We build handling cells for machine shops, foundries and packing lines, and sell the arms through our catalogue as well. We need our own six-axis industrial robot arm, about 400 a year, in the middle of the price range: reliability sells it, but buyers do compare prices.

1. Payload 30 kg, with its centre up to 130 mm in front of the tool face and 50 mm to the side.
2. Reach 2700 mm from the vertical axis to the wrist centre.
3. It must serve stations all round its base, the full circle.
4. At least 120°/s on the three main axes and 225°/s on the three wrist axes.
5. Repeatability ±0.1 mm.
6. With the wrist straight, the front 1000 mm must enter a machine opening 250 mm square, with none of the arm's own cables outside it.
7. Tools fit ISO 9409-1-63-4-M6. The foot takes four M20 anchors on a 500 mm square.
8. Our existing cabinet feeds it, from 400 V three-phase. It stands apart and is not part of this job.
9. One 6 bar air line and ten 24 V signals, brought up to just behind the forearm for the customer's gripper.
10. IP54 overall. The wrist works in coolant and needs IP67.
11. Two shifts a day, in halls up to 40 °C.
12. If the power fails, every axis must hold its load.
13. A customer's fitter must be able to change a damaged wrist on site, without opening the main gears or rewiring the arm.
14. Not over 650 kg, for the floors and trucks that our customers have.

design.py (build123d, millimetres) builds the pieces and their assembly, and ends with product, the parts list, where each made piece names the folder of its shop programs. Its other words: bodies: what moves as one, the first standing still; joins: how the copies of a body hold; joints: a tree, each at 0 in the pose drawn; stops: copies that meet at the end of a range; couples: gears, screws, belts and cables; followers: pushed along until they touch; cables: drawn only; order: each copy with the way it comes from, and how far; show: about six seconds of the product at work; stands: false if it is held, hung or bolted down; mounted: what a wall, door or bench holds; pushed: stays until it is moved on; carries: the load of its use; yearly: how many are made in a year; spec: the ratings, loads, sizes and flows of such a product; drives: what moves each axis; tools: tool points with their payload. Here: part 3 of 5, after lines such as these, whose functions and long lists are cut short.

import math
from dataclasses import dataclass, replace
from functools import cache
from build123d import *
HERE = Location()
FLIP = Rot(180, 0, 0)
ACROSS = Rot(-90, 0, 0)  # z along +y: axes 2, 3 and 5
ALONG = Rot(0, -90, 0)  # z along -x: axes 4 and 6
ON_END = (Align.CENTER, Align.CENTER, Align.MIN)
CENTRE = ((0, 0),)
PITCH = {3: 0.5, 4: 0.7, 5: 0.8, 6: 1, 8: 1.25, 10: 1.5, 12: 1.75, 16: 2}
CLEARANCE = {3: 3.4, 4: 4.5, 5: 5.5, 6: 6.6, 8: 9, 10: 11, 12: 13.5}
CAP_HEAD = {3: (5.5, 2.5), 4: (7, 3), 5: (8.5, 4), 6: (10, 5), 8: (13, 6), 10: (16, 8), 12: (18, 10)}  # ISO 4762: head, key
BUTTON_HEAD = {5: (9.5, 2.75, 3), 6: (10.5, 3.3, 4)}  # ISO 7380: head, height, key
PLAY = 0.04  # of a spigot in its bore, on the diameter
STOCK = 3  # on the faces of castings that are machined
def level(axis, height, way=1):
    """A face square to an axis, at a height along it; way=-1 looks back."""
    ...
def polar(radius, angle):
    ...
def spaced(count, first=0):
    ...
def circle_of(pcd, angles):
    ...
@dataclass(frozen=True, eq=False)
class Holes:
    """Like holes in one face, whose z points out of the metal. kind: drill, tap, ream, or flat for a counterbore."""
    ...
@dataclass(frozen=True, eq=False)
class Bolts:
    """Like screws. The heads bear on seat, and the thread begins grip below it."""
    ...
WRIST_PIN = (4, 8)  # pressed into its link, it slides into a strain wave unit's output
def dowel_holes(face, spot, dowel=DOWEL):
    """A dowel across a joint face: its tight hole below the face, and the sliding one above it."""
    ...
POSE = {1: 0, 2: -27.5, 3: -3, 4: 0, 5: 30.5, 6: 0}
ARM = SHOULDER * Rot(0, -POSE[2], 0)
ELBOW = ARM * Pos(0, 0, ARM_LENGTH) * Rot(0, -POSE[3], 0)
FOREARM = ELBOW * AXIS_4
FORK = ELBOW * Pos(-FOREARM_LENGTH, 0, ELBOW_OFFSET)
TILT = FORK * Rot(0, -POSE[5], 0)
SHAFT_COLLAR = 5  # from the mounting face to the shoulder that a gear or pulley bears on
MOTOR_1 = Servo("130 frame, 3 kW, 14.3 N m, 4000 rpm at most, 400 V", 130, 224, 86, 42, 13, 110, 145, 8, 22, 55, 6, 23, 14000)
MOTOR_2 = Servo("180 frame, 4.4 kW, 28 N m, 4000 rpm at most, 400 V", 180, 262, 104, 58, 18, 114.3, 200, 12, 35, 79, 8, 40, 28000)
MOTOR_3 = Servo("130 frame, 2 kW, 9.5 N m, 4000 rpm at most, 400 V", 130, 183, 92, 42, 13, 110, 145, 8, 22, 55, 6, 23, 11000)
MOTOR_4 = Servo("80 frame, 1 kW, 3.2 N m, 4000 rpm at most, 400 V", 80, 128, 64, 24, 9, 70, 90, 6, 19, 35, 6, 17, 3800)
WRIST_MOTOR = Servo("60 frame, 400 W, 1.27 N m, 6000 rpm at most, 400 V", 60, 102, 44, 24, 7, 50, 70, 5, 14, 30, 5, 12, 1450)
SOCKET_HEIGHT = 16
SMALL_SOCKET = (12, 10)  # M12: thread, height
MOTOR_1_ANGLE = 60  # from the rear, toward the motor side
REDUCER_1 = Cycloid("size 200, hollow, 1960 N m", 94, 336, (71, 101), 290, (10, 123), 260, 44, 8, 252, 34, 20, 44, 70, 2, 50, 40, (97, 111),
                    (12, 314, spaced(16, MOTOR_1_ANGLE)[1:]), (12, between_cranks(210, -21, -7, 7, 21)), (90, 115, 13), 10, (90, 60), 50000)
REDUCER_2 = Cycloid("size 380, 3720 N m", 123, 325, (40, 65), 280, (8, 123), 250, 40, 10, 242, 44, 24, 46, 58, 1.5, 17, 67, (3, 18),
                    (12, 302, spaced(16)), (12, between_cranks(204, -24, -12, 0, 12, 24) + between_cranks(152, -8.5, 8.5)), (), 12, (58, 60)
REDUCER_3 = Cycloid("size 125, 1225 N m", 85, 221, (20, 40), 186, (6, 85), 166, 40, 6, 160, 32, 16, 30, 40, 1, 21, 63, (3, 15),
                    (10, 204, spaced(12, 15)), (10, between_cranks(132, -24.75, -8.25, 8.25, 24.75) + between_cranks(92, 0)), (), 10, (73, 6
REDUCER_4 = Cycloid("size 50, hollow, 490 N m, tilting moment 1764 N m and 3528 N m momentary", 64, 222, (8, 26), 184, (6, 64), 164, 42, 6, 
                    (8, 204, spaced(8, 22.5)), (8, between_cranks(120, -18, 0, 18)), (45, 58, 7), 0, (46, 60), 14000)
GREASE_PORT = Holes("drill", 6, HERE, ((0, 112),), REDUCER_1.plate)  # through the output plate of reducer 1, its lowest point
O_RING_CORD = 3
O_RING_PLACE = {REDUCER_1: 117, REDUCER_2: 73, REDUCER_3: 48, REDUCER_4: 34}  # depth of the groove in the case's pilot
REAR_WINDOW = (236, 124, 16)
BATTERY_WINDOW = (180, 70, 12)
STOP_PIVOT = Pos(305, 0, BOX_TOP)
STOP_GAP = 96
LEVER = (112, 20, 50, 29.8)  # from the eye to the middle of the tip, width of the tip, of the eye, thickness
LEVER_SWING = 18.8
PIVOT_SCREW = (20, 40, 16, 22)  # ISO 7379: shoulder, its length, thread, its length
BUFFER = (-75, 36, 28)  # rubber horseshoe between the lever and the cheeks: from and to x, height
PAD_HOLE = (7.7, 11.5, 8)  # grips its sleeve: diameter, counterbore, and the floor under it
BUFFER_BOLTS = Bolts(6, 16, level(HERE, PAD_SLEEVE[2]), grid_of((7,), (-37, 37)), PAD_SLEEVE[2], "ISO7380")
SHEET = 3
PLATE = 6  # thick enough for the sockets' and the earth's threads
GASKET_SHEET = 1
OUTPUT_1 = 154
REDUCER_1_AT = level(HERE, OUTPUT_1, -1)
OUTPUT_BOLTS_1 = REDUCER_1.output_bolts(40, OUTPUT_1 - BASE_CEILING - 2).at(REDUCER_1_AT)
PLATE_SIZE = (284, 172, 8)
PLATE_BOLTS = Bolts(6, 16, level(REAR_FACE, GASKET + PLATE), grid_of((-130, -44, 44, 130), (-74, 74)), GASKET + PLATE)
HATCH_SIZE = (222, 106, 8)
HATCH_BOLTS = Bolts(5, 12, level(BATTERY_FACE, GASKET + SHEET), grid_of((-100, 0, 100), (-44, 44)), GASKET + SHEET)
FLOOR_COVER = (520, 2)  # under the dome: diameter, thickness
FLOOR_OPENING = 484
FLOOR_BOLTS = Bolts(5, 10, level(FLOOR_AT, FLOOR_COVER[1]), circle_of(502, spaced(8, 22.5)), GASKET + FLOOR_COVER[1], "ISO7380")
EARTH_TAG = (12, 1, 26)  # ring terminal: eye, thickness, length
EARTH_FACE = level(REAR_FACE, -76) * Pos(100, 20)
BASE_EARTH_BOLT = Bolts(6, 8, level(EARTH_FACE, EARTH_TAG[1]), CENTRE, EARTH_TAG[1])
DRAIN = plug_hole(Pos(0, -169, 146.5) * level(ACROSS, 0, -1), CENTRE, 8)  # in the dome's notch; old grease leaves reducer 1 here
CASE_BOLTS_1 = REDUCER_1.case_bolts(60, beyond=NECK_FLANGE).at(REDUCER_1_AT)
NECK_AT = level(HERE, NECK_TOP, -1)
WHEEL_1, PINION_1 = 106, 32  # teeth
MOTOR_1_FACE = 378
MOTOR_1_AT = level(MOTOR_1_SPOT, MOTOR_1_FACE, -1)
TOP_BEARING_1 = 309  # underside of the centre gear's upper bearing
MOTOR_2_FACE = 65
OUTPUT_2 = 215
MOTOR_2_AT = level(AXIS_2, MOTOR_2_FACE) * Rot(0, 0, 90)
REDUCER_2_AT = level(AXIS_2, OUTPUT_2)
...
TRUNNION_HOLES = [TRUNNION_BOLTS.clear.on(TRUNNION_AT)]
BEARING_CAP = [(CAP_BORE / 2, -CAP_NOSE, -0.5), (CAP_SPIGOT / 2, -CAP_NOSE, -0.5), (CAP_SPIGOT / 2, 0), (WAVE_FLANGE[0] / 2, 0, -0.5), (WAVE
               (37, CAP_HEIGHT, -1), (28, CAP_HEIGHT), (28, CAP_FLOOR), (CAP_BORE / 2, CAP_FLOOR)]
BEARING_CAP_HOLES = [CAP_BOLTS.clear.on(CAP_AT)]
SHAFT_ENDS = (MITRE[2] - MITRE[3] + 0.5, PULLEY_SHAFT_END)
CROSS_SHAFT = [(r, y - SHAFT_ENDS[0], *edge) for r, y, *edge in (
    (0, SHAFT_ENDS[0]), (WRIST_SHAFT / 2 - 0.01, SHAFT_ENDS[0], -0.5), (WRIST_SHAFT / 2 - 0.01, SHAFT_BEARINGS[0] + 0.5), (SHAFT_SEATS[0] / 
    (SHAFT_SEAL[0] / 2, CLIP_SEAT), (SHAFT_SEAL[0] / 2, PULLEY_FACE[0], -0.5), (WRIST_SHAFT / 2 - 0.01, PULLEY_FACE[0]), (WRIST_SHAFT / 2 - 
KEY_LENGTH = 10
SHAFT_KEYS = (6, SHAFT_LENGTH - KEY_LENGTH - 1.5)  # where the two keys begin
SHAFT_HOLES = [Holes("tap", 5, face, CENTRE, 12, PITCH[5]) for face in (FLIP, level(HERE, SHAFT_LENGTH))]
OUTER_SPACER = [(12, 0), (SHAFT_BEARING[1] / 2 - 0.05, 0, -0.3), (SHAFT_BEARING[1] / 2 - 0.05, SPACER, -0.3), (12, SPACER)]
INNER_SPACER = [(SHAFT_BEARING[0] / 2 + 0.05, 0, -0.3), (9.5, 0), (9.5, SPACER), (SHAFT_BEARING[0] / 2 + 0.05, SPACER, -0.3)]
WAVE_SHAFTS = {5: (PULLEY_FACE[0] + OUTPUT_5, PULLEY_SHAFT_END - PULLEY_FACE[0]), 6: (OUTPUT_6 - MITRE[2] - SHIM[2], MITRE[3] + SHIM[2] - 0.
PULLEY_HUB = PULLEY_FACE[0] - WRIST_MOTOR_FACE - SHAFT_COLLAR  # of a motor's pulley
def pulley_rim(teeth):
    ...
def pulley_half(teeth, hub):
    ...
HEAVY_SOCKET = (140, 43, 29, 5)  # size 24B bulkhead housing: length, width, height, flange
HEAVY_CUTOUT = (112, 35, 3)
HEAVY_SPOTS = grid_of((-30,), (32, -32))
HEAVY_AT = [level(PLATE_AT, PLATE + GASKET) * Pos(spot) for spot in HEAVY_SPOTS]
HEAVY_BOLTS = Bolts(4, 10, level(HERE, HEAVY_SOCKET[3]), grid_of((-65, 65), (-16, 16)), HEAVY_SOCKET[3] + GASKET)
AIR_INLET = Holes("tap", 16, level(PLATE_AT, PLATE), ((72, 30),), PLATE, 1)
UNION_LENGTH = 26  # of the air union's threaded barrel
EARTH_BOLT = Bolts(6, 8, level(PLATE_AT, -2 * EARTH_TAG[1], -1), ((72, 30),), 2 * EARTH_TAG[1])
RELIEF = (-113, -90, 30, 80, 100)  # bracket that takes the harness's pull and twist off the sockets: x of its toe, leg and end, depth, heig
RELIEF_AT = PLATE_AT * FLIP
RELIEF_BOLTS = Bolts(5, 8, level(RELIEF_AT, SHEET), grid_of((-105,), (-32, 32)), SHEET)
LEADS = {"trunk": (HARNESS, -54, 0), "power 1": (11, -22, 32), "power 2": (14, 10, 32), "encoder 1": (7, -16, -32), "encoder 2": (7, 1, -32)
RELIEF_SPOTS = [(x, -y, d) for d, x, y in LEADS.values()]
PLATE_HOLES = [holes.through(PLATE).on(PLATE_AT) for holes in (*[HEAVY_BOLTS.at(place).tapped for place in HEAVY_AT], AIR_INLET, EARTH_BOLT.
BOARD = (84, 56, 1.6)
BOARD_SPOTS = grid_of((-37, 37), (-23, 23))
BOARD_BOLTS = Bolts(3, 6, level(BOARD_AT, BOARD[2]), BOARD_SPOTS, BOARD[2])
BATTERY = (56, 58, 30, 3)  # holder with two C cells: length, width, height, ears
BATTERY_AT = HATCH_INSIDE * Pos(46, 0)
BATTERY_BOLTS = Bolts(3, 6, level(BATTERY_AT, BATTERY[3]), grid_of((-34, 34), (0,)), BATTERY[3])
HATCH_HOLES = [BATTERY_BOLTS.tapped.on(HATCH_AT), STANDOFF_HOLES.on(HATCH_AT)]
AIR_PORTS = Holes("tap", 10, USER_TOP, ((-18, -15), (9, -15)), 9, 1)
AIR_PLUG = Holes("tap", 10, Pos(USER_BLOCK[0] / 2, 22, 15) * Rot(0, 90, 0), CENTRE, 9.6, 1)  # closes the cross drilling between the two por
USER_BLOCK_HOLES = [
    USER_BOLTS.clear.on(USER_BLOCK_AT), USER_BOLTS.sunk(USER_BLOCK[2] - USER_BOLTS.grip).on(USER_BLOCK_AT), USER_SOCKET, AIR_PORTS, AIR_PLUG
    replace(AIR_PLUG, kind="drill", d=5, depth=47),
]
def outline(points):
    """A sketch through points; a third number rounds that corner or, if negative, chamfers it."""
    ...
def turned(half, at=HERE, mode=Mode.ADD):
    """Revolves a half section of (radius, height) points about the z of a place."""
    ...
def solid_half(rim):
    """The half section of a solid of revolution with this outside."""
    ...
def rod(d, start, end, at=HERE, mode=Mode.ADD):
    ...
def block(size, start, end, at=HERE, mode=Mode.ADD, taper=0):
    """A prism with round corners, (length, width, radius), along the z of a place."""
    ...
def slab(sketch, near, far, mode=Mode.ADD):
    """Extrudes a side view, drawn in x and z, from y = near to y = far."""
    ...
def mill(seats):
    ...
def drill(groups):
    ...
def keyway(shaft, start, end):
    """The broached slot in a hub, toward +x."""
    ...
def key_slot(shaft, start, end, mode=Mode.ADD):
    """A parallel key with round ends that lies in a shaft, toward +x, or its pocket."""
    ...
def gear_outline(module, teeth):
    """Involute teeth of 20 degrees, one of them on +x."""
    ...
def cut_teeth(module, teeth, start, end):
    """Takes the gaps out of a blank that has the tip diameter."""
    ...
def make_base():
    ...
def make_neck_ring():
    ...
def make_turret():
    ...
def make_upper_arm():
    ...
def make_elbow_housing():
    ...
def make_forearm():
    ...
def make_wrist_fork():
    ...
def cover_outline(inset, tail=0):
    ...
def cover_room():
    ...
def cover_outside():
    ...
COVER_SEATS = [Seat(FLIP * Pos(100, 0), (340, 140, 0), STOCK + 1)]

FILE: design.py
def make_wrist_cover():
    with BuildPart() as cover:
        add(cover_outside())
        add(cover_room(), mode=Mode.SUBTRACT)
        mill(COVER_SEATS)
        drill(COVER_HOLES)
    return cover.part


@cache
def tilt_outside():
    d, width = TILT_BARREL
    with BuildPart() as tilt:
        turned(solid_half([(d / 2, -width / 2, 4), (d / 2, width / 2, 4)]), ACROSS)
        rod(WAVE_FLANGE[0], 0, NOSE_FACE + STOCK, ALONG)
        rod(TILT_RIM[0], NOSE_FACE - TILT_RIM[1], NOSE_FACE + STOCK, ALONG)
    return tilt.part


@cache
def tilt_room():
    d, near, far = TILT_ROOM
    with BuildPart() as room:
        turned(solid_half([(d / 2, near, 5), (d / 2, far, 5), (TRUNNION_SPIGOT / 2 - STOCK, far), (TRUNNION_SPIGOT / 2 - STOCK, TILT_BARREL[1] / 2 + 2)]), ACROSS)
        rod(WAVE_BOSS[0] - 10, 0, NOSE_FACE + STOCK + 2, ALONG)
    return room.part


def make_tilt_housing():
    with BuildPart() as tilt:
        add(tilt_outside())
        add(tilt_room(), mode=Mode.SUBTRACT)
        mill(TILT_SEATS)
        drill(TILT_HOLES)
    return tilt.part


def make_seal_ring():
    with BuildPart() as ring:
        turned(SEAL_RING)
        drill([*RING_HOLES, *RING_SIDE_HOLES])
    return ring.part


def make_collar():
    with BuildPart() as collar:
        turned(COLLAR)
        mill([COLLAR_SLOT])
        drill(COLLAR_HOLES)
    return collar.part


def make_tool_flange():
    with BuildPart() as flange:
        turned(TOOL_FLANGE)
        drill([*TOOL_FLANGE_HOLES, FLANGE_GAUGE])
    return flange.part


# ---------------------------------------------------------------- turned, hobbed and milled pieces


def input_gear(gear):
    with BuildPart() as part:
        turned(gear.half)
        keyway(gear.motor.shaft, -1, gear.fit + 1)
        cut_teeth(gear.module, gear.teeth, gear.face[0] - 0.5, gear.face[1] + 0.5)
    return part.part


def make_pinion_1():
    return input_gear(GEAR_1)


def make_input_gear_2():
    return input_gear(GEAR_2)


def make_input_gear_3():
    return input_gear(GEAR_3)


def make_pinion_4():
    return input_gear(GEAR_4)


def centre_gear(gear):
    with BuildPart() as part:
        turned(gear.half)
        cut_teeth(gear.reducer.module, gear.reducer.sun, gear.sun[0] - 0.5, gear.sun[1] + 0.5)
    return part.part


def make_centre_gear_1():
    return centre_gear(CENTRE_GEAR_1)


def make_centre_gear_4():
    return centre_gear(CENTRE_GEAR_4)


def centre_wheel(gear):
    with BuildPart() as part:
        turned(gear.wheel_half)
        cut_teeth(gear.reducer.module, gear.teeth, gear.wheel[0] - 0.5, gear.wheel[1] + 0.5)
    return part.part


def make_centre_wheel_1():
    return centre_wheel(CENTRE_GEAR_1)


def make_centre_wheel_4():
    return centre_wheel(CENTRE_GEAR_4)


def lathe_piece(half, holes=()):
    with BuildPart() as part:
        turned(half)
        drill(holes)
    return part.part

def make_cable_tube_1():
    return lathe_piece(CABLE_TUBE_1, [TUBE_BOLTS[REDUCER_1].clear])


def make_cable_tube_4():
    return lathe_piece(CABLE_TUBE_4, [TUBE_BOLTS[REDUCER_4].clear])


def make_tube_liner():
    return lathe_piece(TUBE_LINER)


LEAD_CAP_HALF = [(0, LEAD_CAP[2] - LEAD_CAP[3]), (LEAD_CAP[1] / 2, LEAD_CAP[2] - LEAD_CAP[3]), (LEAD_CAP[1] / 2, 0, -0.5), (LEAD_CAP[0] / 2, 0, -0.5), (LEAD_CAP[0] / 2, LEAD_CAP[2], -0.5), (0, LEAD_CAP[2])]
LEAD_CAP_HOLES = [LEAD_CAP_BOLTS.clear, Holes("drill", SMALL_SOCKET[0] + 0.2, level(HERE, LEAD_CAP[2]), LEAD_SPOTS, LEAD_CAP[3] + 1)]


def make_lead_cap():
    return lathe_piece(LEAD_CAP_HALF, LEAD_CAP_HOLES)


def make_trunnion():
    return lathe_piece(TRUNNION, TRUNNION_HOLES)


def make_bearing_cap():
    return lathe_piece(BEARING_CAP, BEARING_CAP_HOLES)


def make_outer_spacer():
    return lathe_piece(OUTER_SPACER)


def make_inner_spacer():
    return lathe_piece(INNER_SPACER)


def make_cross_shaft():
    with BuildPart() as shaft:
        turned(CROSS_SHAFT)
        drill(SHAFT_HOLES)
        for start in SHAFT_KEYS:
            key_slot(WRIST_SHAFT, start, start + KEY_LENGTH, Mode.SUBTRACT)
    return shaft.part


def pulley(teeth, hub):
    (width, depth), length = PULLEY_GROOVE, PULLEY_FACE[1] - PULLEY_FACE[0]
    with BuildPart() as part:
        turned(pulley_half(teeth, hub))
        keyway(WRIST_SHAFT, -1, hub + length + 1)
        with BuildSketch(Plane.XY.offset(hub + PULLEY_RIM)):
            with PolarLocations(pitch_radius(teeth) - BELT_LINE - depth + width, teeth):
                SlotOverall(2 * width, width)
        extrude(amount=length, mode=Mode.SUBTRACT)
    return part.part


def make_driven_pulley():
    return pulley(DRIVEN_TEETH, 0)


def make_motor_pulley():
    return pulley(MOTOR_TEETH, PULLEY_HUB)


@cache
def lever_outline():
    reach, width, eye, _ = LEVER
    touch = 90 + math.degrees(math.asin((eye - width) / 2 / reach))
    (x, y), (u, v) = polar(eye / 2, touch), polar(width / 2, touch)
    with BuildSketch() as sketch:
        with BuildLine():
            ThreePointArc((x, -y), (eye / 2, 0), (x, y))
            Line((x, y), (u - reach, v))
            ThreePointArc((u - reach, v), (-reach - width / 2, 0), (u - reach, -v))
            Line((u - reach, -v), (x, -y))
        make_face()
    return sketch.sketch


LEVER_HOLES = [Holes("ream", PIVOT_SCREW[0], level(HERE, LEVER[3]), CENTRE, LEVER[3] + 2)]


def make_stop_lever():
    with BuildPart() as lever:
        extrude(lever_outline(), LEVER[3])
        drill(LEVER_HOLES)
    return lever.part


USER_BLOCK_CORNER = 4


def make_user_block():
    with BuildPart() as part:
        block((*USER_BLOCK[:2], USER_BLOCK_CORNER), 0, USER_BLOCK[2])
        drill(USER_BLOCK_HOLES)
    return part.part


# ---------------------------------------------------------------- sheet


def panel_outline(size, bolts, window=None):
    with BuildSketch(mode=Mode.PRIVATE) as sketch:
        RectangleRounded(*size)
        with Locations(*bolts.spots):
            Circle(CLEARANCE[bolts.size] / 2, mode=Mode.SUBTRACT)
        if window:
            RectangleRounded(*window, mode=Mode.SUBTRACT)
    return sketch.sketch


def plate_outline():
    with BuildSketch(mode=Mode.PRIVATE) as sketch:
        add(panel_outline(PLATE_SIZE, PLATE_BOLTS))
        with Locations(*HEAVY_SPOTS):
            RectangleRounded(*HEAVY_CUTOUT, mode=Mode.SUBTRACT)
    return sketch.sketch


def flat_piece(sketch, thickness, holes=()):
    with BuildPart() as part:
        extrude(sketch, thickness, dir=(0, 0, 1))
        drill(holes)
    return part.part


def make_connector_plate():
    return flat_piece(plate_outline(), PLATE, PLATE_HOLES)


def make_plate_gasket():
    return flat_piece(panel_outline(PLATE_SIZE, PLATE_BOLTS, REAR_WINDOW), GASKET_SHEET)


def make_battery_hatch():
    return flat_piece(panel_outline(HATCH_SIZE, HATCH_BOLTS), SHEET, HATCH_HOLES)


def make_hatch_gasket():
    return flat_piece(panel_outline(HATCH_SIZE, HATCH_BOLTS, BATTERY_WINDOW), GASKET_SHEET)


def make_cover_gasket():
    with BuildSketch() as sketch:
        add(cover_outline(0.5))
        add(cover_outline(5.5), mode=Mode.SUBTRACT)
        for x, y in COVER_BOLTS.spots:
            with Locations((x, y + math.copysign(0.5, y))):
                Circle(6.5)
        with Locations(*COVER_BOLTS.spots):
            Circle(CLEARANCE[COVER_BOLTS.size] / 2, mode=Mode.SUBTRACT)
    return flat_piece(sketch.sketch, COVER_GASKET_SHEET)


def rubber_stop(sketch, height, spots):
    hole, counterbore, floor = PAD_HOLE
    with BuildPart() as stop:
        extrude(sketch, height, dir=(0, 0, 1))
        with Locations(*[(x, y, height) for x, y in spots]):
            CounterBoreHole(hole / 2, counterbore / 2, height - floor)
    return stop.part


def make_stop_pad():
    with BuildSketch() as sketch:
        RectangleRounded(*PAD[:2], 4)
    return rubber_stop(sketch.sketch, PAD[2], PAD_SPOTS)


def make_lever_buffer():
    (front, back, height), (reach, width, eye, _) = BUFFER, LEVER
    flank = LEVER_SWING - math.degrees(math.asin((eye - width) / 2 / reach))  # of the lever at its stop, against the centre line
    x, y = polar(eye / 2, 90 - flank)
    mouth = y + (x - front) * math.tan(math.radians(flank))
    with BuildSketch() as sketch:
        add(outline([(front, -STOP_GAP / 2, 2), (back, -STOP_GAP / 2, 10), (back, STOP_GAP / 2, 10), (front, STOP_GAP / 2, 2)]))
        add(outline([(x, y), (front, mouth), (front, -mouth), (x, -y)]), mode=Mode.SUBTRACT)
        Circle(eye / 2 + 1, mode=Mode.SUBTRACT)
    return rubber_stop(sketch.sketch, height, BUFFER_BOLTS.spots)


MOTOR_PLATE_HOLES = [replace(WRIST_MOTOR_BOLTS.tapped, depth=MOTOR_PLATE[2] + 2)]


def motor_plate_outline():
    with BuildSketch(mode=Mode.PRIVATE) as sketch:
        RectangleRounded(*MOTOR_PLATE[:2], MOTOR_PLATE_CORNER)
        Circle(WRIST_MOTOR.pilot / 2 + 0.1, mode=Mode.SUBTRACT)
        with Locations(*MOTOR_PLATE_SPOTS):  # slots, to tension the belt
            SlotOverall(9, CLEARANCE[4], mode=Mode.SUBTRACT)
    return sketch.sketch


def make_motor_plate():
    return flat_piece(motor_plate_outline(), MOTOR_PLATE[2], MOTOR_PLATE_HOLES)


def pulley_cap(teeth):
    return holed_disc(2 * pulley_rim(teeth), PULLEY_CAP, [(0, 0, CLEARANCE[5])])


def make_driven_pulley_cap():
    return pulley_cap(DRIVEN_TEETH)


def make_motor_pulley_cap():
    return pulley_cap(MOTOR_TEETH)


BEND_RADIUS = 2
SADDLE = (HARNESS / 2 + 0.5, HARNESS / 2 - 1)  # inner radius of the clamp's bow, height of its centre: it squeezes the sleeve by 0.5


def make_harness_clamp():
    (length, width, thick), (radius, height) = CLAMP, SADDLE
    leg = [(radius, height), (radius, 0, BEND_RADIUS + thick), (length / 2, 0), (length / 2, thick), (radius + thick, thick, BEND_RADIUS), (radius + thick, height)]
    with BuildSketch() as section:
        with Locations((0, height)):
            Circle(radius + thick)
            Circle(radius, mode=Mode.SUBTRACT)
            Rectangle(length, length, align=(Align.CENTER, Align.MAX), mode=Mode.SUBTRACT)
        add(outline(leg))
        mirror(about=Plane.YZ)
    with BuildPart() as clamp:
        slab(section.sketch, -width / 2, width / 2)
        drill([clamp_bolts(HERE, thick).clear])
    return clamp.part


GUIDE_TOE = 10
GUIDE_CORNER = 16
GUIDE_TOP = GUIDE[1] + 32


def open_eye(d):
    """The hole for a cable's grommet, and the slot toward +y through which the cable is laid in."""
    with BuildSketch(mode=Mode.PRIVATE) as eye:
        Circle(GROMMETS[d] / 2)
        Rectangle(d + 1, 60, align=(Align.CENTER, Align.MIN))
    return eye.sketch


def relief_eyes():
    """Each opens to the nearer edge."""
    return [Pos(x, y) * Rot(0, 0, 180 * (y < 0)) * open_eye(d) for x, y, d in RELIEF_SPOTS]


def make_harness_guide():
    heel, height = GUIDE
    side = [(-GUIDE_TOE, 0), (heel + SHEET, 0, 2 * SHEET), (heel + SHEET, GUIDE_TOP), (heel, GUIDE_TOP), (heel, SHEET, SHEET), (-GUIDE_TOE, SHEET)]
    with BuildPart() as guide:
        extrude(Plane.YZ * outline(side), CLAMP[0] / 2, both=True)
        chamfer(guide.edges().filter_by(Axis.Y).group_by(Axis.Z)[-1], GUIDE_CORNER)
        slab(Pos(0, height) * open_eye(HARNESS), heel - 1, heel + SHEET + 1, Mode.SUBTRACT)
        drill([clamp_bolts(HERE).clear])
    return guide.part


def make_relief_bracket():
    toe, leg, end, depth, height = RELIEF
    side = [(toe, 0), (leg, 0, 2 * SHEET), (leg, depth - SHEET, SHEET), (end, depth - SHEET), (end, depth), (leg - SHEET, depth, 2 * SHEET), (leg - SHEET, SHEET, SHEET), (toe, SHEET)]
    with BuildPart() as bracket:
        slab(outline(side), -height / 2, height / 2)
        for eye in relief_eyes():
            extrude(Pos(0, 0, depth - SHEET - 1) * eye, SHEET + 2, dir=(0, 0, 1), mode=Mode.SUBTRACT)
        drill([RELIEF_BOLTS.clear.on(RELIEF_AT)])
    return bracket.part


def holed_disc(d, thickness, holes):
    """holes: x, y and diameter of each."""
    with BuildSketch() as sketch:
        Circle(d / 2)
        for x, y, hole in holes:
            with Locations((x, y)):
                Circle(hole / 2, mode=Mode.SUBTRACT)
    return flat_piece(sketch.sketch, thickness)


FLOOR_HOLES = [(*spot, CLEARANCE[FLOOR_BOLTS.size]) for spot in FLOOR_BOLTS.spots]


def make_floor_cover():
    return holed_disc(*FLOOR_COVER, FLOOR_HOLES)


def make_floor_gasket():
    return holed_disc(FLOOR_COVER[0], GASKET_SHEET, [(0, 0, FLOOR_OPENING), *FLOOR_HOLES])


def slit_disc(d, thickness, holes):
    """Each hole is slit to the rim, so that the disc goes on a finished harness."""
    with BuildSketch() as sketch:
        Circle(d / 2)
        for x, y, hole in holes:
            with Locations((x, y)):
                Circle(hole / 2, mode=Mode.SUBTRACT)
                Rectangle(d / 2, SLIT, math.degrees(math.atan2(y, x)), align=(Align.MIN, Align.CENTER), mode=Mode.SUBTRACT)
    return flat_piece(sketch.sketch, thickness)


def make_deck_bush():
    return slit_disc(*DECK_BUSH[:2], [(*spot, LEADS[name][0]) for name, spot in DECK_HOLES.items()])


def make_wrist_seal():
    return slit_disc(*WRIST_SEAL, [(z, y, d) for d, y, z in WRIST_LEADS])


def make_deck_clamp():
    d, gap = DECK_CLAMP
    with BuildSketch() as sketch:
        Circle(d / 2)
        Circle(DECK_BORE / 2, mode=Mode.SUBTRACT)
        split(bisect_by=Plane.ZX.offset(gap / 2))
        with Locations(*DECK_BOLTS.spots):
            Circle(CLEARANCE[DECK_BOLTS.size] / 2, mode=Mode.SUBTRACT)
    return flat_piece(sketch.sketch, SHEET)


def make_battery_board():
    with BuildSketch() as sketch:
        Rectangle(*BOARD[:2])
        with Locations(*BOARD_SPOTS):
            Circle(1.6, mode=Mode.SUBTRACT)
    return flat_piece(sketch.sketch, BOARD[2])


# ---------------------------------------------------------------- bought: motors


def motor_bays(motor):
    """Radius of the winding, and the z at which winding, brake and encoder begin and end."""
    front, back = -motor.flange - 6, -motor.body
    split = back + round(0.27 * motor.body)
    return round(0.38 * motor.frame), (split + 4, front), (back + 8, split), (back - motor.cap_length + 4, back - 2)


def motor_case(motor):
    radius, winding, brake, encoder = motor_bays(motor)
    frame, head = motor.frame, CAP_HEAD[motor.screw][0]
    with BuildSketch() as section:
        Rectangle(frame, frame)
        chamfer(section.vertices(), 0.17 * frame)
        with Locations(*motor.spots):  # a channel in each corner lets the key reach the screws
            Circle(head / 2 + 1.5, mode=Mode.SUBTRACT)
        for angle in spaced(4, 45):
            with Locations(Rot(0, 0, angle) * Pos(motor.pcd / 2 + 20, 0)):
                Rectangle(40, head + 3, mode=Mode.SUBTRACT)
    with BuildPart() as case:
        block((frame, frame, frame / 14), -motor.flange, 0)
        extrude(Pos(0, 0, -motor.body) * section.sketch, motor.body - motor.flange)
        for joint in (winding[1] - 6, winding[0] - 2):  # seams of the end shields
            block((frame + 2, frame + 2, 0), joint, joint + 0.8, mode=Mode.SUBTRACT)
            extrude(Pos(0, 0, joint) * scale(section.sketch, 1 - 2 / frame, mode=Mode.PRIVATE), 0.8)
        block((motor.cap, motor.cap, motor.cap / 4), -motor.body - motor.cap_length, -motor.body)
        chamfer(case.edges().group_by(Axis.Z)[0], motor.cap / 30)
        rod(motor.pilot, 0, SHAFT_COLLAR - 2)
        for top, d in motor.sockets:
            if d == SMALL_SOCKET[0]:
                rod(d, -SMALL_SOCKET[1] - 1, 0, top)
            else:
                block((d + 5, d + 5, 2), -SOCKET_HEIGHT - 2, 4 - SOCKET_HEIGHT, top)
                rod(d, 4 - SOCKET_HEIGHT, 0, top)
        rod(2 * radius, *winding, mode=Mode.SUBTRACT)
        rod(2 * radius - 8, *brake, mode=Mode.SUBTRACT)
        rod(motor.cap - 8, *encoder, mode=Mode.SUBTRACT)
        rod(motor.shaft + 6.06, encoder[1] - 1, SHAFT_COLLAR, mode=Mode.SUBTRACT)
        drill([motor_bolts(motor, 0).clear])
    return case.part


def motor_stator(motor):
    radius, (start, end), _, _ = motor_bays(motor)
    bore, head = round(0.58 * radius) + 0.5, (end - start) // 7
    return lathe_piece([(bore + 2, start), (radius - 3, start), (radius - 3, start + head), (radius, start + head), (radius, end - head), (radius - 3, end - head),
                        (radius - 3, end), (bore + 2, end), (bore + 2, end - head), (bore, end - head), (bore, start + head), (bore + 2, start + head)])


def motor_brake(motor):
    radius, _, (start, end), _ = motor_bays(motor)
    hub, middle = motor.shaft / 2 + 4, end - 7
    return lathe_piece([(hub, start), (radius - 4, start), (radius - 4, end), (hub, end), (hub, middle + 2.1), (radius - 7, middle + 2.1), (radius - 7, middle - 2.1), (hub, middle - 2.1)])


def motor_encoder(motor):
    start, end = motor_bays(motor)[3]
    return lathe_piece([(0, start + 2), (motor.cap / 2 - 4, start + 2), (motor.cap / 2 - 4, end), (4.5, end), (4.5, end - 9), (0, end - 9)])


def shaft_end(d, shoulder, end, key, screw):
    """A motor's or reducer's shaft end, with its key and the tapped hole for the screw that holds the hub."""
    turned(solid_half([(d / 2, shoulder), (d / 2, end, -0.5)]))
    key_slot(d, *key)
    drill([end_thread(end, screw)])


def end_thread(end, screw):
    return Holes("tap", screw, level(HERE, end), CENTRE, 3.5 * screw, PITCH[screw])


def motor_rotor(motor):
    radius, (start, end), brake, encoder = motor_bays(motor)
    shaft, drum, head, disc = motor.shaft / 2 + 3, round(0.58 * radius), (end - start) // 7, brake[1] - 7
    with BuildPart() as rotor:
        turned(solid_half([(4, encoder[1] - 8), (4, encoder[1] + 1), (shaft, encoder[1] + 1), (shaft, disc - 2), (radius - 8, disc - 2), (radius - 8, disc + 2), (shaft, disc + 2),
                           (shaft, start + head), (drum, start + head), (drum, end - head), (shaft, end - head), (shaft, SHAFT_COLLAR)]))
        shaft_end(motor.shaft, SHAFT_COLLAR, motor.shaft_length, motor.key, motor.end_screw)
    return rotor.part


def plug_outlet(d):
    """Where the cable leaves an angled plug, from the top of its socket."""
    return Vector(d + 8, 0, d / 2 + 5)


def angled_plug(d):
    outlet = plug_outlet(d)
    with BuildPart() as plug:
        turned([(d / 2, -9), (d / 2 + 3.5, -9, -1), (d / 2 + 3.5, 5, -1), (d / 2 + 1, 5), (d / 2 + 1, d + 8, d / 3), (0, d + 8), (0, 0), (d / 2, 0)])
        turned(solid_half([(d / 2 - 2, 0), (d / 2 - 2, outlet.X - 8), (d / 2, outlet.X - 8), (d / 2, outlet.X, -1.5)]), Pos(0, 0, outlet.Z) * Rot(0, 90, 0))
    return plug.part


PLUG_LENGTH = 30  # of a straight plug, from the top of its socket
PANEL_SOCKET = (16, 6, 3)  # its collar behind the wall: diameter, length; thickness of its nut


def make_lead_plug():
    radius = SMALL_SOCKET[0] / 2
    return lathe_piece([(radius, -9), (radius + 2, -9, -1), (radius + 2, 5, -1), (radius + 1, 5), (radius + 1, 20), (radius - 2, PLUG_LENGTH), (0, PLUG_LENGTH), (0, 0), (radius, 0)])


def make_lead_socket():
    """Its top is at z = 0."""
    (d, height), (collar, length, nut) = SMALL_SOCKET, PANEL_SOCKET
    back = -height - nut - LEAD_CAP[3]
    return lathe_piece(solid_half([(collar / 2, back - length, -1), (collar / 2, back), (d / 2, back), (d / 2, 0, -0.5)]))


def make_socket_nut():
    with BuildPart() as nut:
        with BuildSketch():
            RegularPolygon(7.5, 6, major_radius=False)
            Circle(SMALL_SOCKET[0] / 2, mode=Mode.SUBTRACT)
        extrude(amount=PANEL_SOCKET[2])
    return nut.part


# ---------------------------------------------------------------- bought: reducers


def reducer_case(unit):
    (front, back), (start, end), (_, race, _), outside = unit.flange, unit.body, unit.race, unit.body_d / 2
    groove, land = O_RING_PLACE[unit], (unit.plate, unit.discs_end)
    with BuildPart() as case:
        turned([(race / 2, -start), (outside, -start, -1), (outside, -front), (unit.flange_d / 2, -front, -1), (unit.flange_d / 2, -back, -1), (outside, -back),
                (outside, 2 - groove), (outside - 2.3, 2 - groove), (outside - 2.3, -2 - groove), (outside, -2 - groove), (outside, -end, -1), (race / 2, -end),
                (race / 2, -land[1]), (unit.ring_d / 2 + 0.5, -land[1]), (unit.ring_d / 2 + 0.5, -land[0]), (race / 2, -land[0])])
        with Locations((0, 0, -land[1])), PolarLocations(unit.ring_d / 2, unit.pins):
            Cylinder(unit.pin_d / 2, land[1] - land[0], align=ON_END)
        drill([unit.case_bolts(0).clear])
    return case.part


def output_threads(unit):
    size, spots = unit.output_screws
    return [Holes("tap", size, HERE, spots, 1.6 * size, PITCH[size])] + ([TUBE_BOLTS[unit].tapped] if unit.centre_bearing else [])


def crank_journal(unit):
    return round(0.55 * unit.eccentric_d)


def reducer_carrier(unit):
    seat, _, width = unit.race
    bore, outside, back = unit.bore / 2 + PLAY / 2, unit.carrier_d / 2, unit.discs_end
    with BuildPart() as carrier:
        turned([(bore, 0, -0.5), (outside, 0, -1), (outside, width - unit.plate), (seat / 2 - 0.03, width - unit.plate), (seat / 2 - 0.03, -unit.plate), (bore, -unit.plate)])
        turned([(bore + 3, -back), (seat / 2 - 0.03, -back), (seat / 2 - 0.03, -back - width), (outside, -back - width), (outside, -unit.length), (bore + 3, -unit.length)])
        for x, y in circle_of(2 * unit.crank_radius, spaced(3, 60)):  # pillars through the discs
            rod(unit.eccentric_d - 2 * unit.throw - 1, -back, -unit.plate, Pos(x, y))
        for x, y in circle_of(2 * unit.crank_radius, spaced(3)):
            rod(crank_journal(unit) + 0.06, -unit.length - 1, -unit.plate + 9 if unit.centre_bearing else 1, Pos(x, y), Mode.SUBTRACT)
            if not unit.centre_bearing:
                rod(unit.module * (unit.crank_teeth + 2) + 2, -unit.gears[1] - 1, 1, Pos(x, y), Mode.SUBTRACT)
        if unit.centre_bearing:
            _, d, width = unit.centre_bearing
            rod(d, -unit.length - 1, width - unit.length, mode=Mode.SUBTRACT)
            rod(d - 7, -unit.length, width + 1 - unit.length, mode=Mode.SUBTRACT)
        drill([*output_threads(unit), unit.dowel_hole, *([GREASE_PORT] if unit is REDUCER_1 else [])])
    return carrier.part


def disc_levels(unit):
    """The lower face of each disc."""
    return [-unit.plate - unit.disc - 0.2, 0.2 - unit.discs_end]


def reducer_crank(unit):
    start, end = (unit.plate - 8, unit.gears[0]) if unit.centre_bearing else (unit.gears[1], unit.length - 1)
    with BuildPart() as crank:
        rod(crank_journal(unit), -end, -start)
        for way, z in zip((1, -1), disc_levels(unit)):
            rod(unit.eccentric_d - 0.06, z, z + unit.disc, Pos(way * unit.throw, 0))
        rod(unit.eccentric_d + 2 * unit.throw + 2, disc_levels(unit)[1] + unit.disc + 0.1, disc_levels(unit)[0] - 0.1)  # keeps the discs apart
        extrude(Pos(0, 0, -unit.gears[1]) * gear_outline(unit.module, unit.crank_teeth), unit.gears[1] - unit.gears[0], dir=(0, 0, 1))
    return crank.part


def reducer_disc(unit):
    """The curve that the pins roll on; the second disc is the same, turned by 180 degrees."""
    radius, count, lobes = unit.ring_d / 2, unit.pins, []
    for t in spaced(8 * (count - 1)):
        centre = Vector(polar(radius, t)) - Vector(polar(unit.throw, count * t))
        outward = Vector(polar(radius, t)) - Vector(polar(unit.throw * count, count * t))
        lobes.append(centre - outward.normalized() * (unit.pin_d / 2 + 0.2))
    with BuildSketch() as sketch:
        with BuildLine():
            Spline(*lobes, periodic=True)
        make_face()
        Circle(unit.bore / 2 + unit.throw + 1, mode=Mode.SUBTRACT)
        with PolarLocations(unit.crank_radius, 6):
            Circle(unit.eccentric_d / 2, mode=Mode.SUBTRACT)
    return flat_piece(sketch.sketch, unit.disc)


def plain_ring(bore, d, width):
    return lathe_piece([(bore / 2, 0), (d / 2, 0), (d / 2, width), (bore / 2, width)])


def make_wave_case():
    """Circular spline, outer race of the crossed roller bearing, and the input bearing's cover."""
    (d, front, back), (boss, end), race = WAVE_FLANGE, WAVE_BOSS, WAVE_OUTPUT / 2 + 0.03
    return lathe_piece([(race, -4), (WAVE_NOSE / 2, -4, -0.5), (WAVE_NOSE / 2, -front), (d / 2, -front, -1), (d / 2, -back, -0.5), (boss / 2, -back), (boss / 2, -end, -0.5), (10.03, -end),
                        (10.03, 1 - back), (32.1, 1 - back), (32.1, -front - 3), (race, -front - 3), (race, -13), (race + 3.5, -9.5), (race, -6)], [Holes("drill", CLEARANCE[5], level(HERE, -front), WAVE_CASE_SPOTS, WAVE_GRIP + 1)])


WAVE_THREADS = Holes("tap", 5, HERE, WAVE_OUTPUT_SPOTS, 9.6, PITCH[5])


def make_wave_output():
    """Inner race and flexspline."""
    race = WAVE_OUTPUT / 2
    return lathe_piece([(0, 0), (race, 0, -0.5), (race, -6), (race + 3.47, -9.5), (race, -13), (race, -15), (32, -15), (32, -30), (31, -30), (31, -15), (8.03, -15), (8.03, -8), (0, -8)],
                       [WAVE_THREADS, dowel_holes(FLIP, WAVE_PIN, WRIST_PIN)[1]])


def wave_generator(axis):
    """Its z points along the shaft, from the unit's output face."""
    shoulder, length = WAVE_SHAFTS[axis]
    with BuildPart() as generator:
        turned(solid_half([(8, 8.5), (8, 15.2), (10, 15.2), (10, 21), (30.9, 21), (30.9, 29.5), (13, 29.5), (13, 30.8), (10, 30.8), (10, shoulder)]))
        shaft_end(WRIST_SHAFT, shoulder, shoulder + length, (shoulder + length - 1.5 - KEY_LENGTH, shoulder + length - 1.5), 5)
    return generator.part


def make_mitre_gear():
    module, teeth, apex, length = MITRE
    pitch, toe, lean = module * teeth / 2, 0.68, math.sqrt(0.5)

    def on_cone(height, across, size=1):
        """A point of the tooth's heel, or scaled toward the apex."""
        return size * (pitch + height * lean), size * across, apex - size * (pitch - height * lean)

    flank = [(-2.5, 0.85), (-1.2, 1.2), (0, 1.7), (1.1, 2.3), (2.4, 3.15)]  # height over the pitch cone, half width of the gap
    gap = [*flank, *[(height, -across) for height, across in flank[::-1]]]
    cutter = Solid.make_loft([Wire.make_polygon([on_cone(*point, size) for point in gap]) for size in (1.05, toe - 0.06)], ruled=True)
    heel, tip = on_cone(module, 0), on_cone(module, 0, toe)
    with BuildPart() as gear:
        turned([(WRIST_SHAFT / 2 + 0.01, 0), (12, 0, -0.5), (12, 12), (16, 12), heel[::2], tip[::2], (tip[0] - tip[2] + length, length), (WRIST_SHAFT / 2 + 0.01, length)])
        with Locations([Rot(0, 0, angle) for angle in spaced(teeth, 180 / teeth)]):
            add(cutter, mode=Mode.SUBTRACT)
        keyway(WRIST_SHAFT, -1, length + 1)
    return gear.part


def belt_point(teeth, along, out=0):
    """A point of a belt, so far along it from the top of the driven pulley at the origin, and so far outside its pitch line."""
    large, small, centres = pitch_radius(DRIVEN_TEETH), pitch_radius(MOTOR_TEETH), belt_centres(teeth)
    slope = math.asin((large - small) / centres)
    run, wrap = centres * math.cos(slope), small * (math.pi - 2 * slope)
    if along < run:
        return (large + out) * math.sin(slope) + along * math.cos(slope), (large + out) * math.cos(slope) - along * math.sin(slope)
    if along < run + wrap:
        angle = math.pi / 2 - slope - (along - run) / small
        return centres + (small + out) * math.cos(angle), (small + out) * math.sin(angle)
    along -= run + wrap
    if along < run:
        return centres + (small + out) * math.sin(slope) - along * math.cos(slope), -(small + out) * math.cos(slope) - along * math.sin(slope)
    angle = slope - math.pi / 2 - (along - run) / large
    return (large + out) * math.cos(angle), (large + out) * math.sin(angle)


def belt(teeth):
    flank = [(1.5, 0), (1.35, 1), (1, 1.6), (0.5, 1.95)]
    tooth = [*[(-u, depth) for u, depth in flank], *flank[::-1]]
    inside = [belt_point(teeth, (k + 0.5) * BELT_PITCH + u, 0.04 - BELT_LINE - depth) for k in range(teeth) for u, depth in tooth]
    with BuildSketch() as loop:
        Circle(pitch_radius(DRIVEN_TEETH) + 1.2)
        with Locations((belt_centres(teeth), 0)):
            Circle(pitch_radius(MOTOR_TEETH) + 1.2)
        make_hull()
        add(outline(inside), mode=Mode.SUBTRACT)
    return flat_piece(loop.sketch, BELT_WIDTH)


# ---------------------------------------------------------------- bought: bearings, seals, screws and fittings


def bearing_ring(size, outer):
    """The balls and shields are drawn with the outer ring; they lie back from its faces."""
    bore, d, width = size
    ring, ball = 0.13 * (d - bore), 0.04 * (d - bore)
    part, rim, back = bore / 2 + ring + 0.02 * outer, d / 2 - ring, 0.4 * outer
    track = [(part, width - back), (part, 0.75 * width), (part - ball, width / 2), (part, 0.25 * width), (part, back)]
    if outer:
        track = [(rim, width), (rim, width - back), *track, (rim, back), (rim, 0)]
    return lathe_piece([((d if outer else bore) / 2, 0, -0.3), ((d if outer else bore) / 2, width, -0.3), *track])


def lip_seal(size):
    """DIN 3760; the open side, at +z, faces the grease or the water."""
    shaft, outside, width = size[0] / 2, size[1] / 2, size[2]
    return lathe_piece([(shaft + 1.5, 0), (outside, 0), (outside, width, -0.5), (outside - 1.8, width), (outside - 1.8, 1.8), (shaft + 3, 1.8), (shaft + 3, width - 1.5), (shaft + 1, width - 1.5), (shaft, width - 2.5), (shaft, width - 3), (shaft + 1.5, width - 4.5)])


def o_ring_bore(unit):
    return round(unit.body_d - 4.6)


def o_ring(bore, cord=O_RING_CORD):
    with BuildPart() as ring:
        Torus((bore + cord) / 2, cord / 2)
    return ring.part


def hex_socket(across, top, depth):
    with BuildSketch(mode=Mode.PRIVATE) as sketch:
        RegularPolygon(across / 2, 6, major_radius=False)
    extrude(Pos(0, 0, top) * sketch.sketch, -depth, mode=Mode.SUBTRACT)


@cache
def screw(size, length, standard="ISO4762"):
    with BuildPart() as part:
        shank = [(size / 2, -length, -size / 10), (size / 2, 0)]
        if standard == "ISO4762":
            (head, key), height = CAP_HEAD[size], size
            turned(solid_half([*shank, (head / 2, 0), (head / 2, height, -size / 10)]))
        else:
            head, height, key = BUTTON_HEAD[size]
            turned(solid_half([*shank, (head / 2, 0), (head / 2, 0.15 * height), (0.42 * head, 0.55 * height, size / 2), (0.62 * key, height)]))
        hex_socket(key, height, 0.55 * height)
    return part.part


def make_pivot_screw():
    shoulder, length, thread, depth = PIVOT_SCREW
    with BuildPart() as part:
        turned(solid_half([(thread / 2, -depth, -1), (thread / 2, 0), (shoulder / 2 - 0.02, 0), (shoulder / 2 - 0.02, length), (15, length), (15, length + 14, -1)]))
        hex_socket(10, length + 14, 8)
    return part.part


def taper_plug(d, length, key):
    with BuildPart() as plug:
        turned(solid_half([(d / 2, -length, -0.7), (d / 2, 0, -0.4)]))
        hex_socket(key, 0, length / 2)
    return plug.part


def make_air_fitting():
    with BuildPart() as fitting:
        with BuildSketch():
            RegularPolygon(7, 6, major_radius=False)
        extrude(amount=7)
        turned(solid_half([(5, -7, -0.6), (5, 0), (6.5, 0), (6.5, 18), (5, 18), (5, 20), (7, 20), (7, 22, -0.5)]))
        rod(4, -7, 6, mode=Mode.SUBTRACT)
        rod(8, 6, 22, mode=Mode.SUBTRACT)
    return fitting.part


def make_air_union():
    with BuildPart() as union:
        with BuildSketch():
            RegularPolygon(9.5, 6, major_radius=False)
        extrude(amount=6)
        turned(solid_half([(AIR_INLET.d / 2, -UNION_LENGTH, -0.7), (AIR_INLET.d / 2, 8), (5, 8), (5, 10), (7, 10), (7, 12, -0.5)]))
        rod(6, -UNION_LENGTH, 12, mode=Mode.SUBTRACT)
        for start in (-UNION_LENGTH, -4):
            rod(8, start, start + 16, mode=Mode.SUBTRACT)
    return union.part


def make_user_socket():
    with BuildPart() as socket:
        with BuildSketch():
            RegularPolygon(13, 6, major_radius=False)
        extrude(amount=4)
        turned([(0, -9), (10, -9, -0.7), (10, 0), (12, 0), (12, 15, -0.7), (10, 15), (10, 12), (0, 12)])
    return socket.part

def make_heavy_socket():
    length, width, height, flange = HEAVY_SOCKET
    with BuildPart() as socket:
        block((length, width, 4), 0, flange)
        block((length - 20, width, 5), flange, height)
        block((length - 28, width - 8, 2), height - 12, height, mode=Mode.SUBTRACT)
        block((HEAVY_CUTOUT[0] - 2, HEAVY_CUTOUT[1] - 2, 3), -18, 0)
        with Locations((0, 0, height - 12)), GridLocations(8, 14, 12, 2):
            Cylinder(1.25, 9, align=ON_END)
        drill([HEAVY_BOLTS.clear])
    return socket.part


def make_socket_gasket():
    return flat_piece(panel_outline((*HEAVY_SOCKET[:2], 4), HEAVY_BOLTS, HEAVY_CUTOUT), GASKET_SHEET)


def make_earth_tag():
    eye, thickness, length = EARTH_TAG
    with BuildPart() as tag:
        rod(eye, 0, thickness)
        block((length - 8, 5, 0), 0, thickness, Pos(length / 2 - 5, 0))
        rod(6, length - 15, length - 6, Pos(0, 0, 3.3) * Rot(0, 90, 0))
        rod(6.4, -1, 2, mode=Mode.SUBTRACT)
    return tag.part


def make_battery():
    length, width, height, ears = BATTERY
    with BuildPart() as battery:
        block((length, width, 4), 0, height / 2)
        block((length + 24, 14, 5), 0, ears)
        for y in (-14, 14):
            rod(26, -25, 25, Pos(0, y, height - 13) * Rot(0, 90, 0))
        drill([BATTERY_BOLTS.clear.on(BATTERY_AT)])
    return battery.part


def grommet(d):
    eye = GROMMETS[d] / 2
    lip = eye + (2 if d > 10 else 1)
    return lathe_piece([(d / 2, -3, -1), (lip, -3, -1), (lip, 0), (eye, 0), (eye, SHEET), (lip, SHEET), (lip, SHEET + 3, -1), (d / 2, SHEET + 3, -1)])


def make_circlip():
    groove, thickness, _, lug = CIRCLIP
    with BuildSketch() as sketch:
        Circle(groove / 2)
        with Locations((0.6, 0)):
            Circle(groove / 2 - 2.3, mode=Mode.SUBTRACT)
        for x, y in circle_of(groove - lug, (-28, 28)):  # lugs, with holes for the pliers
            with Locations((x, y)):
                Circle(lug / 2 - 0.1)
                Circle(1, mode=Mode.SUBTRACT)
        add(outline([(0, 0), polar(groove, -20), polar(groove, 20)]), mode=Mode.SUBTRACT)
    return flat_piece(sketch.sketch, thickness)


def make_shim():
    with BuildPart() as shim:
        add(plain_ring(*SHIM))
        keyway(WRIST_SHAFT, -1, SHIM[2] + 1)
    return shim.part


def make_key():
    with BuildPart() as key:
        key_slot(WRIST_SHAFT, 0, KEY_LENGTH)
    return key.part


def dowel(d, length):
    return lathe_piece(solid_half([(d / 2, -length / 2, -0.5), (d / 2, length / 2, -0.5)]))


# ---------------------------------------------------------------- where the pieces stand


def spin(place, angle):
    return place * Rot(0, 0, angle)


def meshing(teeth, other, angle, toward=0):
    """How far a gear is turned to mesh with another one, which is turned by angle and lies in the direction toward."""
    return toward + (180 - other * (angle - toward - 180)) / teeth


class Stage:
    """The places of a cycloidal reducer's parts, with its carrier turned by an angle against its case."""

    def __init__(self, unit, case, angle=0):
        turn = -unit.pins * angle
        self.unit, self.case, self.carrier = unit, case, spin(case, angle)
        self.cranks = [spin(self.carrier * Pos(x, y), turn) for x, y in circle_of(2 * unit.crank_radius, spaced(3))]
        self.discs = [spin(self.carrier * Pos(*polar(unit.throw, turn + half), z), half) for half, z in zip((0, 180), disc_levels(unit))]
        self.eccentrics = [self.cranks[0] * Pos(way * unit.throw, 0, z + unit.disc / 2) for way, z in zip((1, -1), disc_levels(unit))]
        self.bearings = [level(case, -unit.plate), level(case, -unit.discs_end - unit.race[2])]
        self.o_ring, self.seal = level(case, -O_RING_PLACE[unit]), level(case, -unit.body[0], -1)
        self.sun_angle = meshing(unit.sun, unit.crank_teeth, turn)
        self.sun = spin(self.carrier, self.sun_angle)

    def pinion(self, gear, teeth, toward, height):
        """The place of the rotor that drives this reducer's centre gear."""
        radius = self.unit.module * (gear.teeth + teeth) / 2
        return spin(self.carrier * Pos(*polar(radius, toward), height), meshing(teeth, gear.teeth, self.sun_angle, toward + 180))


STAGES = {1: Stage(REDUCER_1, REDUCER_1_AT), 2: Stage(REDUCER_2, REDUCER_2_AT, -POSE[2]), 3: Stage(REDUCER_3, ELBOW * REDUCER_3_AT, POSE[3]), 4: Stage(REDUCER_4, ELBOW * REDUCER_4_AT)}
CENTRE_GEARS = {1: level(STAGES[1].sun, OUTPUT_1 - TOP_BEARING_1 - REDUCER_1.centre_bearing[2]), 4: level(STAGES[4].sun, REAR_BEARING_4 - OUTPUT_4)}
CARRIER_BEARINGS = {axis: level(STAGES[axis].carrier, -STAGES[axis].unit.length) for axis in CENTRE_GEARS}


def pulley_angles(teeth):
    """How far the driven pulley and the motor's are turned, so that the belt's teeth lie in their grooves."""
    x, y = belt_point(teeth, (teeth - 3.5) * BELT_PITCH)
    u, v = belt_point(teeth, (round(belt_centres(teeth) / BELT_PITCH) + 3.5) * BELT_PITCH)
    return math.degrees(math.atan2(y, x)), math.degrees(math.atan2(v, u - belt_centres(teeth)))


PULLEY_ANGLES = {axis: pulley_angles(teeth) for axis, teeth in BELT_TEETH.items()}
MOTORS = {1: MOTOR_1, 2: MOTOR_2, 3: MOTOR_3, 4: MOTOR_4, 5: WRIST_MOTOR, 6: WRIST_MOTOR}
CASES = {1: MOTOR_1_AT, 2: MOTOR_2_AT, 3: ELBOW * MOTOR_3_AT, 4: ELBOW * MOTOR_4_AT, 5: FORK * spin(WRIST_MOTOR_AT[5], 90), 6: FORK * spin(WRIST_MOTOR_AT[6], 90)}
ROTORS = {
    1: STAGES[1].pinion(CENTRE_GEAR_1, PINION_1, MOTOR_1_ANGLE, OUTPUT_1 - MOTOR_1_FACE),
    2: level(STAGES[2].sun, MOTOR_2_FACE - OUTPUT_2),
    3: level(STAGES[3].sun, MOTOR_3_FACE - OUTPUT_3),
    4: STAGES[4].pinion(CENTRE_GEAR_4, PINION_4, -90, MOTOR_4_FACE - OUTPUT_4),
    **{axis: FORK * spin(WRIST_MOTOR_AT[axis], PULLEY_ANGLES[axis][1]) for axis in SIDES},
}
GEARS = {1: GEAR_1, 2: GEAR_2, 3: GEAR_3, 4: GEAR_4}
GROOVES = dict(zip(GEARS, (*TURRET_GROOVES, *ELBOW_GROOVES)))
MOTOR_RINGS = {axis: level(CASES[axis], groove.depth / 2) for axis, groove in GROOVES.items()}
HUBS = {axis: level(place, SHAFT_COLLAR) for axis, place in ROTORS.items()}
PULLEY_AXES = {axis: FORK * spin(side, PULLEY_ANGLES[axis][0]) for axis, side in SIDES.items()}
MITRE_ANGLE = PULLEY_ANGLES[6][0] + POSE[5]  # of the cross shaft, against the tilt housing
INPUT_6 = TILT * Location(Plane((0, 0, 0), (0, *polar(1, MITRE_ANGLE + 180 / MITRE[1])), (1, 0, 0)))
MITRES = [level(INPUT_6, -MITRE[2]), level(PULLEY_AXES[6], MITRE[2], -1)]
WAVE_UNITS = {5: FORK * REDUCER_5_AT, 6: TILT * REDUCER_6_AT}
WAVE_INPUTS = {5: level(PULLEY_AXES[5], -OUTPUT_5), 6: level(INPUT_6, -OUTPUT_6)}
CROSS = level(PULLEY_AXES[6], SHAFT_ENDS[0])
PULLEY_ENDS = [level(PULLEY_AXES[axis], PULLEY_FACE[1]) for axis in SIDES]
MOTOR_PULLEY_ENDS = [level(ROTORS[axis], PULLEY_FACE[1] - WRIST_MOTOR_FACE) for axis in SIDES]
PLUG_ANGLES = {1: (-90, -90), 2: (-135, -100), 3: (90, 90), 4: (-90, -90), 5: (0, 0), 6: (0, 0)}
POWER_PLUGS, SIGNAL_PLUGS = ({axis: spin(CASES[axis] * MOTORS[axis].sockets[k][0], angles[k]) for axis, angles in PLUG_ANGLES.items()} for k in (0, 1))
SOCKET_NUTS = [ELBOW * LEAD_CAP_AT * Pos(x, y, LEAD_CAP[2]) for x, y in LEAD_SPOTS]
LEAD_SOCKETS = [level(place, PANEL_SOCKET[2] + SMALL_SOCKET[1]) for place in SOCKET_NUTS]
LINERS = [level(HERE, TUBE_TOP), level(STAGES[1].carrier, TUBE_BOLTS[REDUCER_1].grip)]
PINION_RING = level(HUBS[1], GEAR_1.journal[1])
DOWELS = [*[FOREARM * holes[0].places[0] for holes in (COLLAR_DOWEL, WRIST_DOWEL)], *[stage.carrier * stage.unit.dowel_hole.places[0] for stage in STAGES.values()]]
WRIST_PINS = [place * Pos(WAVE_PIN) for place in (TILT * REDUCER_5_AT, WAVE_UNITS[6])]
GUIDES = [TURRET_CLAMP, ELBOW * ELBOW_CLAMP]
EYES = [place * Pos(0, GUIDE[0], GUIDE[1]) * ACROSS for place in GUIDES]
PADS = [*SHOULDER_STOPS, *[ARM * face for face in ELBOW_STOPS]]
EARTH_TAGS = [spin(level(EARTH_BOLT.places[0], -2 * EARTH_TAG[1]), -90), level(EARTH_BOLT.places[0], -EARTH_TAG[1]), spin(EARTH_FACE, -90)]  # from the socket; then plate to base
RELIEF_EYES = {d: [RELIEF_AT * Pos(x, y, RELIEF[3] - SHEET) for x, y, size in RELIEF_SPOTS if size == d] for d in GROMMETS}
WRIST_SEAL_AT = level(FOREARM * FOREARM_AT, TUBE_LENGTH + (SPIGOT_LENGTH + WRIST_SOCKET - WRIST_SEAL[1]) / 2)
USER = ELBOW * USER_BLOCK_AT
AIR_FITTINGS = [USER * place for place in AIR_PORTS.places]
GREASE_PLUGS = {
    "base": DRAIN.places,
    "turret": [place for holes in (DECK_PLUGS, DRUM_PLUGS, BOSS_PLUG) for place in holes.places],
    "arm": [ARM * place for holes in ARM_PLUGS for place in holes.places],
    "elbow": [*[ELBOW * place for holes in ELBOW_PLUGS for place in holes.places], ELBOW * RING_AT * RING_PLUG.face, USER * AIR_PLUG.face],
    "tilt": [TILT * place for place in TILT_PLUGS.places],
}


def end_screw(gear):
    return Bolts(gear.motor.end_screw, gear.screw[1], level(HERE, gear.screw[0]), CENTRE, 0)


def hub_screw(washer):
    return Bolts(5, 12, level(HERE, washer), CENTRE, 0, "ISO7380")


# name: the screws, and for each set of them its body and its place
# Those of the drives and links are of class 12.9 in iron and steel. Those that bear on the heat-treated aluminium or go into it are of class 8.8, with M4 at 2 (less on the covers), M5 at 4 and M8 at 18 N m:
# 170 MPa under a head at most. All go in with thread locker, which seals the tapped holes that go through
SCREWS = {
    "Plate screw": (PLATE_BOLTS, ("base", HERE)),
    "Socket screw": (HEAVY_BOLTS, *[("base", place) for place in HEAVY_AT]),
    "Earth screw": (EARTH_BOLT, ("base", HERE)),
    "Base earth screw": (BASE_EARTH_BOLT, ("base", HERE)),
    "Relief screw": (RELIEF_BOLTS, ("base", HERE)),
    "Floor screw": (FLOOR_BOLTS, ("base", HERE)),
    "Hatch screw": (HATCH_BOLTS, ("base", HERE)),
    "Board screw": (BOARD_BOLTS, ("base", HERE)),
    "Battery screw": (BATTERY_BOLTS, ("base", HERE)),
    "Output screw 1": (OUTPUT_BOLTS_1, ("base", HERE)),
    "Output screw 2": (OUTPUT_BOLTS_2, ("arm", ARM)),
    "Output screw 3": (OUTPUT_BOLTS_3, ("arm", ARM)),
    "Output screw 4": (OUTPUT_BOLTS_4, ("forearm", FOREARM)),
    "Output screw 5": (OUTPUT_BOLTS_5, ("tilt", TILT)),
    "Output screw 6": (OUTPUT_BOLTS_6, ("flange", TILT)),
    "Case screw 1": (CASE_BOLTS_1, ("turret", HERE)),
    "Case screw 2": (CASE_BOLTS_2, ("turret", HERE)),
    "Case screw 3": (CASE_BOLTS_3, ("elbow", ELBOW)),
    "Case screw 4": (CASE_BOLTS_4, ("elbow", ELBOW)),
    "Case screw 5": (CASE_BOLTS_5, ("forearm", FORK)),
    "Case screw 6": (CASE_BOLTS_6, ("tilt", TILT)),
    "Motor screw 1": (MOTOR_BOLTS_1, ("turret", HERE)),
    "Motor screw 2": (MOTOR_BOLTS_2, ("turret", HERE)),
    "Motor screw 3": (MOTOR_BOLTS_3, ("elbow", ELBOW)),
    "Motor screw 4": (MOTOR_BOLTS_4, ("elbow", ELBOW)),
    "Wrist motor screw": (WRIST_MOTOR_BOLTS, *[("forearm", CASES[axis]) for axis in SIDES]),
    "Motor plate screw": (PLATE_SCREWS[5].at(WRIST_MOTOR_AT[5].inverse()), *[("forearm", FORK * place) for place in WRIST_MOTOR_AT.values()]),
    **{f"Gear screw {axis}": (end_screw(gear), (f"rotor {axis}", HUBS[axis])) for axis, gear in GEARS.items()},
    "Pulley screw": (hub_screw(PULLEY_CAP), *zip(("input 5", "cross shaft", "rotor 5", "rotor 6"), [*PULLEY_ENDS, *MOTOR_PULLEY_ENDS])),
    "Mitre screw": (hub_screw(END_WASHER[2]), *zip(("input 6", "cross shaft"), [level(place, MITRE[3]) for place in MITRES])),
    "Tube screw 1": (TUBE_BOLTS[REDUCER_1], ("base", STAGES[1].carrier)),
    "Tube screw 4": (TUBE_BOLTS[REDUCER_4], ("forearm", STAGES[4].carrier)),
    "Forearm screw": (FOREARM_BOLTS, ("forearm", FOREARM)),
    "Wrist screw": (WRIST_BOLTS, ("forearm", FOREARM)),
    "Cap screw": (CAP_BOLTS, ("forearm", FORK)),
    "Trunnion screw": (TRUNNION_BOLTS, ("tilt", TILT)),
    "Cover screw": (COVER_BOLTS, *[("forearm", FORK * place) for place in COVER_AT.values()]),
    "Pad screw": (pad_bolts(HERE), *zip(("turret", "turret", "arm", "arm"), PADS)),
    "Buffer screw": (BUFFER_BOLTS, ("base", STOP_PIVOT)),
    "Deck screw": (DECK_BOLTS, *[("turret", place) for place in DECK_CLAMPS]),
    "Lead cap screw": (LEAD_CAP_BOLTS, ("elbow", ELBOW * LEAD_CAP_AT)),
    "Clamp screw": (clamp_bolts(HERE, CLAMP[2]), *[("arm", ARM * face) for face in ARM_CLAMPS]),
    "Guide screw": (clamp_bolts(HERE), *zip(("turret", "elbow"), GUIDES)),
    "Block screw": (USER_BOLTS, ("elbow", ELBOW)),
}


def screws(name):
    bolts, *sets = SCREWS[name]
    return [place * spot * screw(bolts.size, bolts.length, bolts.standard) for _, place in sets for spot in bolts.places]


def copies(piece, places):
    return [place * piece for place in places]


if __name__ == "__main__":
    assembly = Compound(children=[
        HERE * make_base(),  # Base-1
        HERE * make_turret(),  # Turret-1
        NECK_AT * make_neck_ring(),  # Neck ring-1
        ARM * make_upper_arm(),  # Upper arm-1
        ELBOW * make_elbow_housing(),  # Elbow housing-1
        ELBOW * RING_AT * make_seal_ring(),  # Seal ring-1
        FOREARM * COLLAR_AT * make_collar(),  # Collar-1
        FOREARM * FOREARM_AT * make_forearm(),  # Forearm-1
        FORK * make_wrist_fork(),  # Wrist fork-1
        *copies(make_wrist_cover(), [FORK * place for place in COVER_AT.values()]),  # Wrist cover
        *copies(make_cover_gasket(), [FORK * level(place, -COVER_GASKET) for place in COVER_AT.values()]),  # Cover gasket
        TILT * make_tilt_housing(),  # Tilt housing-1
        WAVE_UNITS[6] * make_tool_flange(),  # Tool flange-1
        CASES[1] * motor_case(MOTOR_1),  # Motor 1 case-1
        CASES[1] * motor_stator(MOTOR_1),  # Motor 1 stator-1
        CASES[1] * motor_brake(MOTOR_1),  # Motor 1 brake-1
        CASES[1] * motor_encoder(MOTOR_1),  # Motor 1 encoder-1
        ROTORS[1] * motor_rotor(MOTOR_1),  # Motor 1 rotor-1
        CASES[2] * motor_case(MOTOR_2),  # Motor 2 case-1
        CASES[2] * motor_stator(MOTOR_2),  # Motor 2 stator-1
        CASES[2] * motor_brake(MOTOR_2),  # Motor 2 brake-1
        CASES[2] * motor_encoder(MOTOR_2),  # Motor 2 encoder-1
        ROTORS[2] * motor_rotor(MOTOR_2),  # Motor 2 rotor-1
        CASES[3] * motor_case(MOTOR_3),  # Motor 3 case-1
        CASES[3] * motor_stator(MOTOR_3),  # Motor 3 stator-1
        CASES[3] * motor_brake(MOTOR_3),  # Motor 3 brake-1
        CASES[3] * motor_encoder(MOTOR_3),  # Motor 3 encoder-1
        ROTORS[3] * motor_rotor(MOTOR_3),  # Motor 3 rotor-1
        CASES[4] * motor_case(MOTOR_4),  # Motor 4 case-1
        CASES[4] * motor_stator(MOTOR_4),  # Motor 4 stator-1
